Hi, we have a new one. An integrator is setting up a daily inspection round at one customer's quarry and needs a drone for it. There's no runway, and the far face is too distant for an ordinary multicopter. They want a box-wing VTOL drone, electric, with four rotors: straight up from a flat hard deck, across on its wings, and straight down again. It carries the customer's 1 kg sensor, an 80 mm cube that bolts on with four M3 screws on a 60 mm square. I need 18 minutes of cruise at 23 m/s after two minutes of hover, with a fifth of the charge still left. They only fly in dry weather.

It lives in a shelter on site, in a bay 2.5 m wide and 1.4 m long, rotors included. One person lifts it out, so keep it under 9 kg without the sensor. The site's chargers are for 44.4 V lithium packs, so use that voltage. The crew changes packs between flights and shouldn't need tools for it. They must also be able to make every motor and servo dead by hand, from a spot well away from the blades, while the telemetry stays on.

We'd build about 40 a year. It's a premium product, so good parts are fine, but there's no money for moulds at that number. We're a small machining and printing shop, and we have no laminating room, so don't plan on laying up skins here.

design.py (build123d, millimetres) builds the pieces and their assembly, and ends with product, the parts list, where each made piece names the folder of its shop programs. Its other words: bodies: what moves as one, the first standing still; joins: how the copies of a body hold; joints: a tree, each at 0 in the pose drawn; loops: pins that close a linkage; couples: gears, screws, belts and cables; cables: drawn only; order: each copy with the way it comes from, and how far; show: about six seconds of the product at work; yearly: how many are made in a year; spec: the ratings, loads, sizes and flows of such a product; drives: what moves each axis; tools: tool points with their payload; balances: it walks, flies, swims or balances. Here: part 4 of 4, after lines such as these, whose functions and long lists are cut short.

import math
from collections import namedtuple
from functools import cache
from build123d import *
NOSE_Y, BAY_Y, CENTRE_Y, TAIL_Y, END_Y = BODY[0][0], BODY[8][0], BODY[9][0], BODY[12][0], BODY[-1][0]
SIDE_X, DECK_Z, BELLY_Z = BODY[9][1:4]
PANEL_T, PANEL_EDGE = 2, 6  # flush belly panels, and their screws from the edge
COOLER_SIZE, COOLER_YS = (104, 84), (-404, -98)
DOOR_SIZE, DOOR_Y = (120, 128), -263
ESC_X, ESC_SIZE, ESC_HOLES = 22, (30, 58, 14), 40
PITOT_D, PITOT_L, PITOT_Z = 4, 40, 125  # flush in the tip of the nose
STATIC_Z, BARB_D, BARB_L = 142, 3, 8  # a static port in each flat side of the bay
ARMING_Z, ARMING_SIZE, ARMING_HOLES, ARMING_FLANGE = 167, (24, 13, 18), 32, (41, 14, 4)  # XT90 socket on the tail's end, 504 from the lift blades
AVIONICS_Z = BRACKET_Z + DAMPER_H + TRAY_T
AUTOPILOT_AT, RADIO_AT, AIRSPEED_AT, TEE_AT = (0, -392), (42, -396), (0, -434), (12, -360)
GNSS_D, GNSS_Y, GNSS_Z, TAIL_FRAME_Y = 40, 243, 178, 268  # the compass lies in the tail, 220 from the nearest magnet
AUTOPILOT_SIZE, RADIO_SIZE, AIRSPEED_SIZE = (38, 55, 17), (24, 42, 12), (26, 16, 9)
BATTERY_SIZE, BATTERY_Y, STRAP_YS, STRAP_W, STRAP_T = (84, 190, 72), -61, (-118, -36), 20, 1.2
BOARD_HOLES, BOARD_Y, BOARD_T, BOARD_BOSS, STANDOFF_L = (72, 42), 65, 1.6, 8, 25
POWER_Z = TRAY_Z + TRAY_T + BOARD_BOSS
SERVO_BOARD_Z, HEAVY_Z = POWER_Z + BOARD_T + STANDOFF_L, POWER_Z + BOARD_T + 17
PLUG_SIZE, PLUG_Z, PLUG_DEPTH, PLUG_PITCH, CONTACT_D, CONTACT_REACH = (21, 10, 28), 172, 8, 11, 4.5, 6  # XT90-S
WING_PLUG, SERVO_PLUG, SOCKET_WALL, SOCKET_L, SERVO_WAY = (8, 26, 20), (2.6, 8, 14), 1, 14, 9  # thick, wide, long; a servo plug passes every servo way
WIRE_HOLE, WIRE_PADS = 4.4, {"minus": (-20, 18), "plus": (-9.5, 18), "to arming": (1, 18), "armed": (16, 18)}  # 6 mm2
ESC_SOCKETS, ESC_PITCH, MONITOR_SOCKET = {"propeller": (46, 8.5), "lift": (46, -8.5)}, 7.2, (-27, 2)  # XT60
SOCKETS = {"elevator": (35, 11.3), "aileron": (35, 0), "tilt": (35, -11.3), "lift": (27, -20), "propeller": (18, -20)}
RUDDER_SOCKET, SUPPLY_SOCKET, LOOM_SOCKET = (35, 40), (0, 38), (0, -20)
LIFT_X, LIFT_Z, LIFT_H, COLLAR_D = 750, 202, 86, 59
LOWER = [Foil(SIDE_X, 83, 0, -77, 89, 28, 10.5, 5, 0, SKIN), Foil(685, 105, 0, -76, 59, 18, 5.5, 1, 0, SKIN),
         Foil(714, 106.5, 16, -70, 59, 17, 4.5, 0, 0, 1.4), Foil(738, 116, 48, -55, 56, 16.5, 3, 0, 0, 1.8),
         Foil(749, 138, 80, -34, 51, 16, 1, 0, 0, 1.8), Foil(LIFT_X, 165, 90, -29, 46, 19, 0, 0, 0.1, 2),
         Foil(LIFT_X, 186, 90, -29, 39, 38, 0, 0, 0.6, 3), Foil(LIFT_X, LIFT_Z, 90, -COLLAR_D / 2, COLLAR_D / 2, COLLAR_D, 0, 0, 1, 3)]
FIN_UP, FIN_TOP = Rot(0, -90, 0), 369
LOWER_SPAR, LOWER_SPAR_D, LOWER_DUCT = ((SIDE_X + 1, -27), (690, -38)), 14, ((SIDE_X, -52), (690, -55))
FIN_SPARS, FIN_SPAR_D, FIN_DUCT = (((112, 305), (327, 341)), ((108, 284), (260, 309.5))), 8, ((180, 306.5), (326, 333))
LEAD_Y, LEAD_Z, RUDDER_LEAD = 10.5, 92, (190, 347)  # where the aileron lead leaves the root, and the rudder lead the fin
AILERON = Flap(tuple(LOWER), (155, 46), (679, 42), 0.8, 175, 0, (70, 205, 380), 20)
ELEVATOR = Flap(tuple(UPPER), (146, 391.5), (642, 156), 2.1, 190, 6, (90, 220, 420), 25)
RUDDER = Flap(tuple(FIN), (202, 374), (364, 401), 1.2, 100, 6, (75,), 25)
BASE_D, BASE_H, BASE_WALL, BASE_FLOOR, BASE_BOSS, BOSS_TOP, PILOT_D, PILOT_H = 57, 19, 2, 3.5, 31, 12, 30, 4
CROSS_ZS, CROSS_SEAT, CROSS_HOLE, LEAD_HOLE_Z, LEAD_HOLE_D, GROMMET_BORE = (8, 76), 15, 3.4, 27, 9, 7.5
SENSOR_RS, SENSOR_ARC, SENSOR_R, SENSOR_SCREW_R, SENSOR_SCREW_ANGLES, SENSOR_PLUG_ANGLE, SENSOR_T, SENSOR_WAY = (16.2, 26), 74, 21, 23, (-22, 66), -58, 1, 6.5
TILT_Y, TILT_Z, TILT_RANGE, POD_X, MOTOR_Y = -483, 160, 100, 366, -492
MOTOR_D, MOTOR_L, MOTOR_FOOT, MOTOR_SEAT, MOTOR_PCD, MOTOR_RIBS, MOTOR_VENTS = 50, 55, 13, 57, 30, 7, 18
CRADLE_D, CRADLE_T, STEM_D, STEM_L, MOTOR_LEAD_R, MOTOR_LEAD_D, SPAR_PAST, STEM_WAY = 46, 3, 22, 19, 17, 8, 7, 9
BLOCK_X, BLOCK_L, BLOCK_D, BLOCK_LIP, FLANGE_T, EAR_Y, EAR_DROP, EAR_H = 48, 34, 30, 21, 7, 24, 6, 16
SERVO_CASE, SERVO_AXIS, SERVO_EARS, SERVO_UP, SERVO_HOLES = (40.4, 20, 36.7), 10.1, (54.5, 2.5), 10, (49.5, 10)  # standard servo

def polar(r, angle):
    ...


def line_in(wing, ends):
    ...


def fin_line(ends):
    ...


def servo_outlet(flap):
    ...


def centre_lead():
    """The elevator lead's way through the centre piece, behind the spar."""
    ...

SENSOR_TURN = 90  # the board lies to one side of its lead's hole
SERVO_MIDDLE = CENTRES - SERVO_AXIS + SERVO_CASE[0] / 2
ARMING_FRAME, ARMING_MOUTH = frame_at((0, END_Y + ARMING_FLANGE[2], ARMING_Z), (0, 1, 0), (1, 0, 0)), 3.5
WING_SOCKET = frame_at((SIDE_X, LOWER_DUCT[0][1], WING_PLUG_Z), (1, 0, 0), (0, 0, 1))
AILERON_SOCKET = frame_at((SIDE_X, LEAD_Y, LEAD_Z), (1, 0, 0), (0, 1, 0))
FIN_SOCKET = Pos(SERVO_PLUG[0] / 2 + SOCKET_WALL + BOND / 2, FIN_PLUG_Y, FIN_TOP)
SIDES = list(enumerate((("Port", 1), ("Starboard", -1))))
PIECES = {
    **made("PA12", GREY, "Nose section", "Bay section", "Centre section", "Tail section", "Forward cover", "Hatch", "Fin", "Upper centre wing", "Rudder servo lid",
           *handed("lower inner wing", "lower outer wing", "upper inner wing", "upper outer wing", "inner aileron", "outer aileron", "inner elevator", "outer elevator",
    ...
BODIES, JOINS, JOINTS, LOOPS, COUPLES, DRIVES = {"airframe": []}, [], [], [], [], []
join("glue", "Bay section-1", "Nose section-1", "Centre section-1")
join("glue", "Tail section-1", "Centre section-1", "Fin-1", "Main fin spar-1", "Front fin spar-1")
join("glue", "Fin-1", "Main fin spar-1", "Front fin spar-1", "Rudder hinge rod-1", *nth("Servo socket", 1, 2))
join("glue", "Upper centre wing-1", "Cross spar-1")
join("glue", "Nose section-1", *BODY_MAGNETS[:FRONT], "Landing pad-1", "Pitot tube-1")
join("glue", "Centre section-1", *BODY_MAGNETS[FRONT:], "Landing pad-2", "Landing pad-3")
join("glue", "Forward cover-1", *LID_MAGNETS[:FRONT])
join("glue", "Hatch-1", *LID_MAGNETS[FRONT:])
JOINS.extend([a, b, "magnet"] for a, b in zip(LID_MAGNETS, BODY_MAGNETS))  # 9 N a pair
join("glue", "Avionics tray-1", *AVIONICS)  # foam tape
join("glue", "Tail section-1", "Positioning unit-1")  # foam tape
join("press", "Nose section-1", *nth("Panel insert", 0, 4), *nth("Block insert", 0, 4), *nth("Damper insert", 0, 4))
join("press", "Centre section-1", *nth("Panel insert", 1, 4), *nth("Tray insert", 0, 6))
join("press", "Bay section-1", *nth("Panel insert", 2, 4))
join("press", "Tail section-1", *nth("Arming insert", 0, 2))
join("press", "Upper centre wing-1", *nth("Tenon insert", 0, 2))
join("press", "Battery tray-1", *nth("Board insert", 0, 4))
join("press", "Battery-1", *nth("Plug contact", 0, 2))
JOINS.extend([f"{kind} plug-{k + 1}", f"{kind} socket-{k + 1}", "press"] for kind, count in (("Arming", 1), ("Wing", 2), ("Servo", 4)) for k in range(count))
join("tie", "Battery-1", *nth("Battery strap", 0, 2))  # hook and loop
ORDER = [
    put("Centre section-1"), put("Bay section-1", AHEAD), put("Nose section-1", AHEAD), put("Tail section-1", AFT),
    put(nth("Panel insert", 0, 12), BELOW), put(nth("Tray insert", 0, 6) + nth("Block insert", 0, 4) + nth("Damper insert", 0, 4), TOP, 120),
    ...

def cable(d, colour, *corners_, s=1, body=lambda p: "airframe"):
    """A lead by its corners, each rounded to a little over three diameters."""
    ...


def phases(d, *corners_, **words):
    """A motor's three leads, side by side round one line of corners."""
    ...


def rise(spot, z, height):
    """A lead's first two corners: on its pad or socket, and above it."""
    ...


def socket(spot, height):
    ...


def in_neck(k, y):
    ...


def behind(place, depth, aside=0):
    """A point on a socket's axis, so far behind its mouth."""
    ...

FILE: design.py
def side_cables(side, s):
    (front_y, rear_y), esc_z, esc_side, half = COOLER_YS, BELLY_Z + 10, ESC_X + ESC_SIZE[0] / 2, ESC_SIZE[1] / 2
    duct, fin = line_in(LOWER, LOWER_DUCT), fin_line(FIN_DUCT)
    in_duct = lambda dy: [duct[0] + (duct[1] - duct[0]) * t + Vector(0, dy, 0) for t in (0.07, 1.025)]
    in_post = lambda x, z, y=0: (LIFT_X + x, y, LIFT_Z + z)
    beside, (outer, inner) = Vector(FIN_SOCKET.position.X, 0, 0), centre_lead()
    wing_tail, servo_tail, root_y, servo_end = PLUG_DEPTH - WING_PLUG[2], PLUG_DEPTH - SERVO_PLUG[2], duct[0].Y, TILT_Z - SERVO_MIDDLE - SERVO_CASE[0] / 2
    sensor_x, sensor_y = polar(SENSOR_R + 0.3, SENSOR_TURN + SENSOR_PLUG_ANGLE - 8)
    leads = []
    for lane, colour, pin in ((0, "red", ESC_PITCH / 2), (4, "black", -ESC_PITCH / 2)):
        a, b = (rise((x, y + pin), POWER_Z, 35) for x, y in ESC_SOCKETS.values())
        y, z = rear_y + 18 - lane, a[1][2]
        leads += [cable(3.2, colour, *a, (79 - lane, a[1][1], z), (79 - lane, -60, z), (79 - lane, -140, 112), (79 - lane, -305, 112), (32 - lane, front_y + 52, esc_z), (32 - lane, front_y + half, esc_z), s=s),
                  cable(3.2, colour, *b, (71 - lane, b[1][1], z), (71 - lane, y, z), (71 - lane, y, esc_z), (esc_side, y, esc_z), s=s)]
    return leads + [
        *phases(3.2, (ESC_X + 4, rear_y + half, esc_z), (ESC_X + 4, root_y, esc_z), behind(WING_SOCKET, 36), behind(WING_SOCKET, SOCKET_L), s=s),
        *phases(3.2, behind(WING_SOCKET, wing_tail), *in_duct(-1.2), in_neck(3, -30), in_neck(4, -12), in_post(-5.5, -20), in_post(-5.5, LEAD_HOLE_Z), in_post(16, LEAD_HOLE_Z),
                in_post(26, LEAD_HOLE_Z + 3.5), s=s),
        cable(1.2, "grey", (ESC_X - 8, rear_y + half, esc_z), (ESC_X - 8, root_y + 9, esc_z), behind(WING_SOCKET, 36, -9), behind(WING_SOCKET, SOCKET_L, -9), s=s),
        cable(1.2, "grey", behind(WING_SOCKET, wing_tail, -9), *in_duct(3.4), in_neck(2, -42), in_neck(3, -21), in_neck(4, -4), in_post(3, -28),
              in_post(SENSOR_R - 6, -9), in_post(SENSOR_R, -2), in_post(SENSOR_R, BASE_FLOOR + 2.5), in_post(sensor_x, BASE_FLOOR + 2.5, s * sensor_y), s=s),
        *phases(2.6, (ESC_X, front_y - half, esc_z), (ESC_X, front_y - half - 12, esc_z), (10, TILT_Y, 125), (10, TILT_Y, TILT_Z), (POD_X + MOTOR_LEAD_R, TILT_Y, TILT_Z),
                (POD_X + MOTOR_LEAD_R, MOTOR_Y - MOTOR_FOOT + 0.5, TILT_Z), s=s, body=lambda p: f"{side.lower()} tilt" if p.X > BLOCK_X else "airframe"),
        cable(2, "white", *socket(SOCKETS["propeller"], 20), (62, 38, 164), (62, -130, 118), (62, -305, 118), (14, front_y + 52, esc_z + 2), (14, front_y + half, esc_z + 2), s=s),
        cable(2, "white", *socket(SOCKETS["lift"], 15), (50, 43, 159), (54, rear_y - 6, 150), (54, rear_y - 6, esc_z), (esc_side, rear_y - 6, esc_z), s=s),
        cable(3, "grey", *socket(SOCKETS["tilt"], 26), (80, 50, 169), (80, -60, 160), (80, -140, 118), (78, -400, 118), (68, -440, servo_end - 10), (68, TILT_Y, servo_end - 10), (68, TILT_Y, servo_end), s=s),
        cable(3, "grey", *socket(SOCKETS["aileron"], 26), (57, BOARD_Y, 169), (57, LEAD_Y, 135), (57, LEAD_Y, LEAD_Z), behind(AILERON_SOCKET, SOCKET_L), s=s),
        cable(3, "grey", behind(AILERON_SOCKET, servo_tail), servo_outlet(AILERON), s=s),
        cable(3, "grey", *socket(SOCKETS["elevator"], 26), (24, 200, 160), fin[0] + Vector(24, -5, -28), fin[0] + beside + Vector(0, -5, -28), fin[1] + beside,
              behind(FIN_SOCKET, SOCKET_L + 6), behind(FIN_SOCKET, SOCKET_L), s=s),
        cable(3, "grey", behind(FIN_SOCKET, servo_tail), behind(FIN_SOCKET, servo_tail - 10), inner + (inner - outer) * 0.12, outer, servo_outlet(ELEVATOR), s=s),
        cable(BARB_D, "clear", (SIDE_X - BARB_L, DOOR_Y, STATIC_Z), (48, DOOR_Y, STATIC_Z), (48, TEE_AT[1], AVIONICS_Z + 2), (s * TEE_AT[0] + BARB_L, TEE_AT[1], AVIONICS_Z + 2), s=s)]  # static hose


PLUG_END = BATTERY_Y + BATTERY_SIZE[1] / 2 - PLUG_DEPTH + PLUG_SIZE[2]
FIN_OUTLET, FIN_INLET = ((FIN_UP * Pos(Vector(p))).position for p in (servo_outlet(RUDDER), RUDDER_LEAD))
PILOT_Y, PILOT_Z, HOOP_Z = AUTOPILOT_AT[1], AVIONICS_Z + AUTOPILOT_SIZE[2] - 4, AVIONICS_Z + 28
AIRSPEED_PORTS = [[(s * 8, AIRSPEED_AT[1] - 3, z) for z in (AVIONICS_Z + AIRSPEED_SIZE[2], 176)] for s in (1, -1)]


def hoop(start, x, y):
    """From a unit on the avionics tray, over, and down into a socket of the autopilot."""
    return cable(2, "grey", start, (*start[:2], HOOP_Z), (x, PILOT_Y + y, HOOP_Z), (x, PILOT_Y + y, PILOT_Z))


def heavy(colour, pad, y, *on_):
    """A 6 mm2 lead: up from its pad, aft to y, and on."""
    return cable(5, colour, *rise(WIRE_PADS[pad], POWER_Z, HEAVY_Z - POWER_Z - BOARD_T), (WIRE_PADS[pad][0], y, HEAVY_Z), *on_)


# Servo and signal leads of several cores are drawn as one. The plugs at the boards, the bullet plugs in the necks and pods, and the ties to the bulkheads are not drawn
# Each wing's leads are laid before its panels are bonded, with slack to draw the plugs out; the speed controllers' leads let their plate drop clear
CABLES = [
    *(heavy(colour, pad, 130, (WIRE_PADS[pad][0], 130, PLUG_Z), *((s * PLUG_PITCH / 2, PLUG_END + y, PLUG_Z) for y in (20, 0))) for colour, pad, s in (("black", "minus", -1), ("red", "plus", 1))),
    # The loop plug's two leads are drawn side by side, but are twisted together for the compass
    *(heavy("red", pad, 110, (x, 200, 120), (x, 325, 120), (s * PLUG_PITCH / 2, 430, ARMING_Z),
            (s * PLUG_PITCH / 2, ARMING_FRAME.position.Y + ARMING_MOUTH - ARMING_SIZE[2], ARMING_Z)) for pad, x, s in (("to arming", 12, -1), ("armed", 18, 1))),
    cable(3, "grey", *rise(MONITOR_SOCKET, POWER_Z, 19), *((MONITOR_SOCKET[0], 122, z + BOARD_T + 19) for z in (POWER_Z, SERVO_BOARD_Z)), *socket(SUPPLY_SOCKET, 19)[::-1]),
    *(lead for _, side in SIDES for lead in side_cables(*side)),
    cable(3, "grey", *socket(RUDDER_SOCKET, 13), (14, 160, 158), (-20, 240, 166), (-20, 342, 166), FIN_INLET + (FIN_INLET - FIN_OUTLET) * 0.28, FIN_OUTLET),
    cable(2.5, "grey", *socket(LOOM_SOCKET, 11), (-20, 39.5, 154.2), (-20, 39.5, 176), (-53, 39.5, 176), (-53, -320, 176), (0, PILOT_Y + 22, 176), (0, PILOT_Y + 22, PILOT_Z)),
    cable(2, "grey", (0, GNSS_Y - GNSS_D / 2, GNSS_Z + 5), (0, GNSS_Y - 40, GNSS_Z + 5), (-64, 140, 180), (-64, -330, 180), (-11, PILOT_Y + 8, 180), (-11, PILOT_Y + 8, PILOT_Z)),
    hoop((RADIO_AT[0], RADIO_AT[1] + 17, AVIONICS_Z + RADIO_SIZE[2] - 4), 11, 8),
    hoop((0, AIRSPEED_AT[1] + 3, AVIONICS_Z + AIRSPEED_SIZE[2] - 4), 0, -22),
    cable(BARB_D, "clear", *AIRSPEED_PORTS[0], (0, -515, 176), (0, -590, PITOT_Z), (0, NOSE_Y + PITOT_L, PITOT_Z)),  # pitot hose
    cable(BARB_D, "clear", *AIRSPEED_PORTS[1], (*TEE_AT, 176), (*TEE_AT, AVIONICS_Z + 2 + BARB_L)),  # static hose
]


def pose(tilt, turns, roll=0, pitch=0, yaw=0):
    """Both tilts, turns of the lift rotors, and the sticks as shares of full throw."""
    move = {"rudder servo": yaw * RUDDER.throw}
    for _, (side, s) in SIDES:
        side = side.lower()
        move |= {f"{side} tilt": tilt, f"{side} lift rotor": 360 * turns, f"{side} propeller": 720 * turns,
                 f"{side} aileron servo": roll * AILERON.throw, f"{side} elevator servo": s * pitch * ELEVATOR.throw}
    return move


product = {
    "name": "Box-wing VTOL drone",
    "yearly": 40,
    "balances": True,
    "pieces": PIECES, "bodies": BODIES, "joins": JOINS, "joints": JOINTS, "loops": LOOPS, "couples": COUPLES, "drives": DRIVES,
    "tools": [{"on": "Payload door-1", "at": [0, DOOR_Y, BELLY_Z + PANEL_T], "payload_kg": 1}],
    # Rails: 44.4 V from the battery through the main plug, the arming plug and the power board's shunts, 26 A in hover, 20 A in cruise and 80 A at full thrust;
    #   behind a 5 A fuse, four converters of 7.4 V 5 A: one for each tilt servo (3.5 A), one for the port flaps and the rudder (4.5 A), one for the starboard flaps (3 A);
    #   from ahead of the arming plug, behind a 1 A fuse, 5 V 2 A for the avionics.
    # Lift motors: speed controllers 3 and 4, three leads of 2.5 mm2 through wing plug, wing and post. Their Hall boards give sine and cosine to the same controllers, which park and hold them.
    # Front motors: speed controllers 1 and 2, three leads of 1.5 mm2 through spindle and spar.
    # Tilt, aileron, elevator and rudder servos: a three-core lead each from the servo board, for the flaps and rudder behind a 2 A fuse each.
    # Autopilot: one flat loom to the servo board for 5 V, eleven outputs, volts and amps. Radio, positioning unit and airspeed sensor plug into it.
    # Stop: pulling the arming plug takes the power from all motors and servos, and leaves the avionics on.
    "cables": CABLES,
    "order": ORDER,
    "show": [{"move": pose(0, 0, 1, 1, 1), "seconds": 0.6}, {"move": pose(45, 0, -1, -1, -1), "seconds": 0.8}, {"move": pose(90, 0), "seconds": 0.6},
             {"move": pose(90, 3), "seconds": 1.6, "steady": True}, {"move": pose(40, 6, 0, 0.5), "seconds": 1.6, "steady": True}, {"move": pose(40, 7), "seconds": 0.8}],
    "spec": {"grams": 8000,
             "volts": 44.4, "watts": 900, "run_hours": 0.3,  # at 23 m/s, after two minutes of hover and with a fifth of the charge left
             "loads": [{"on": "Blade ring-1", "newtons": 73, "way": [0, 0, 1]}, {"on": "Propeller hub-1", "newtons": 37, "way": [0, -1, 0]},  # full thrust
                       {"on": "Payload door-1", "newtons": 30, "way": [0, 0, -1]}]},  # the payload at 3 g
}
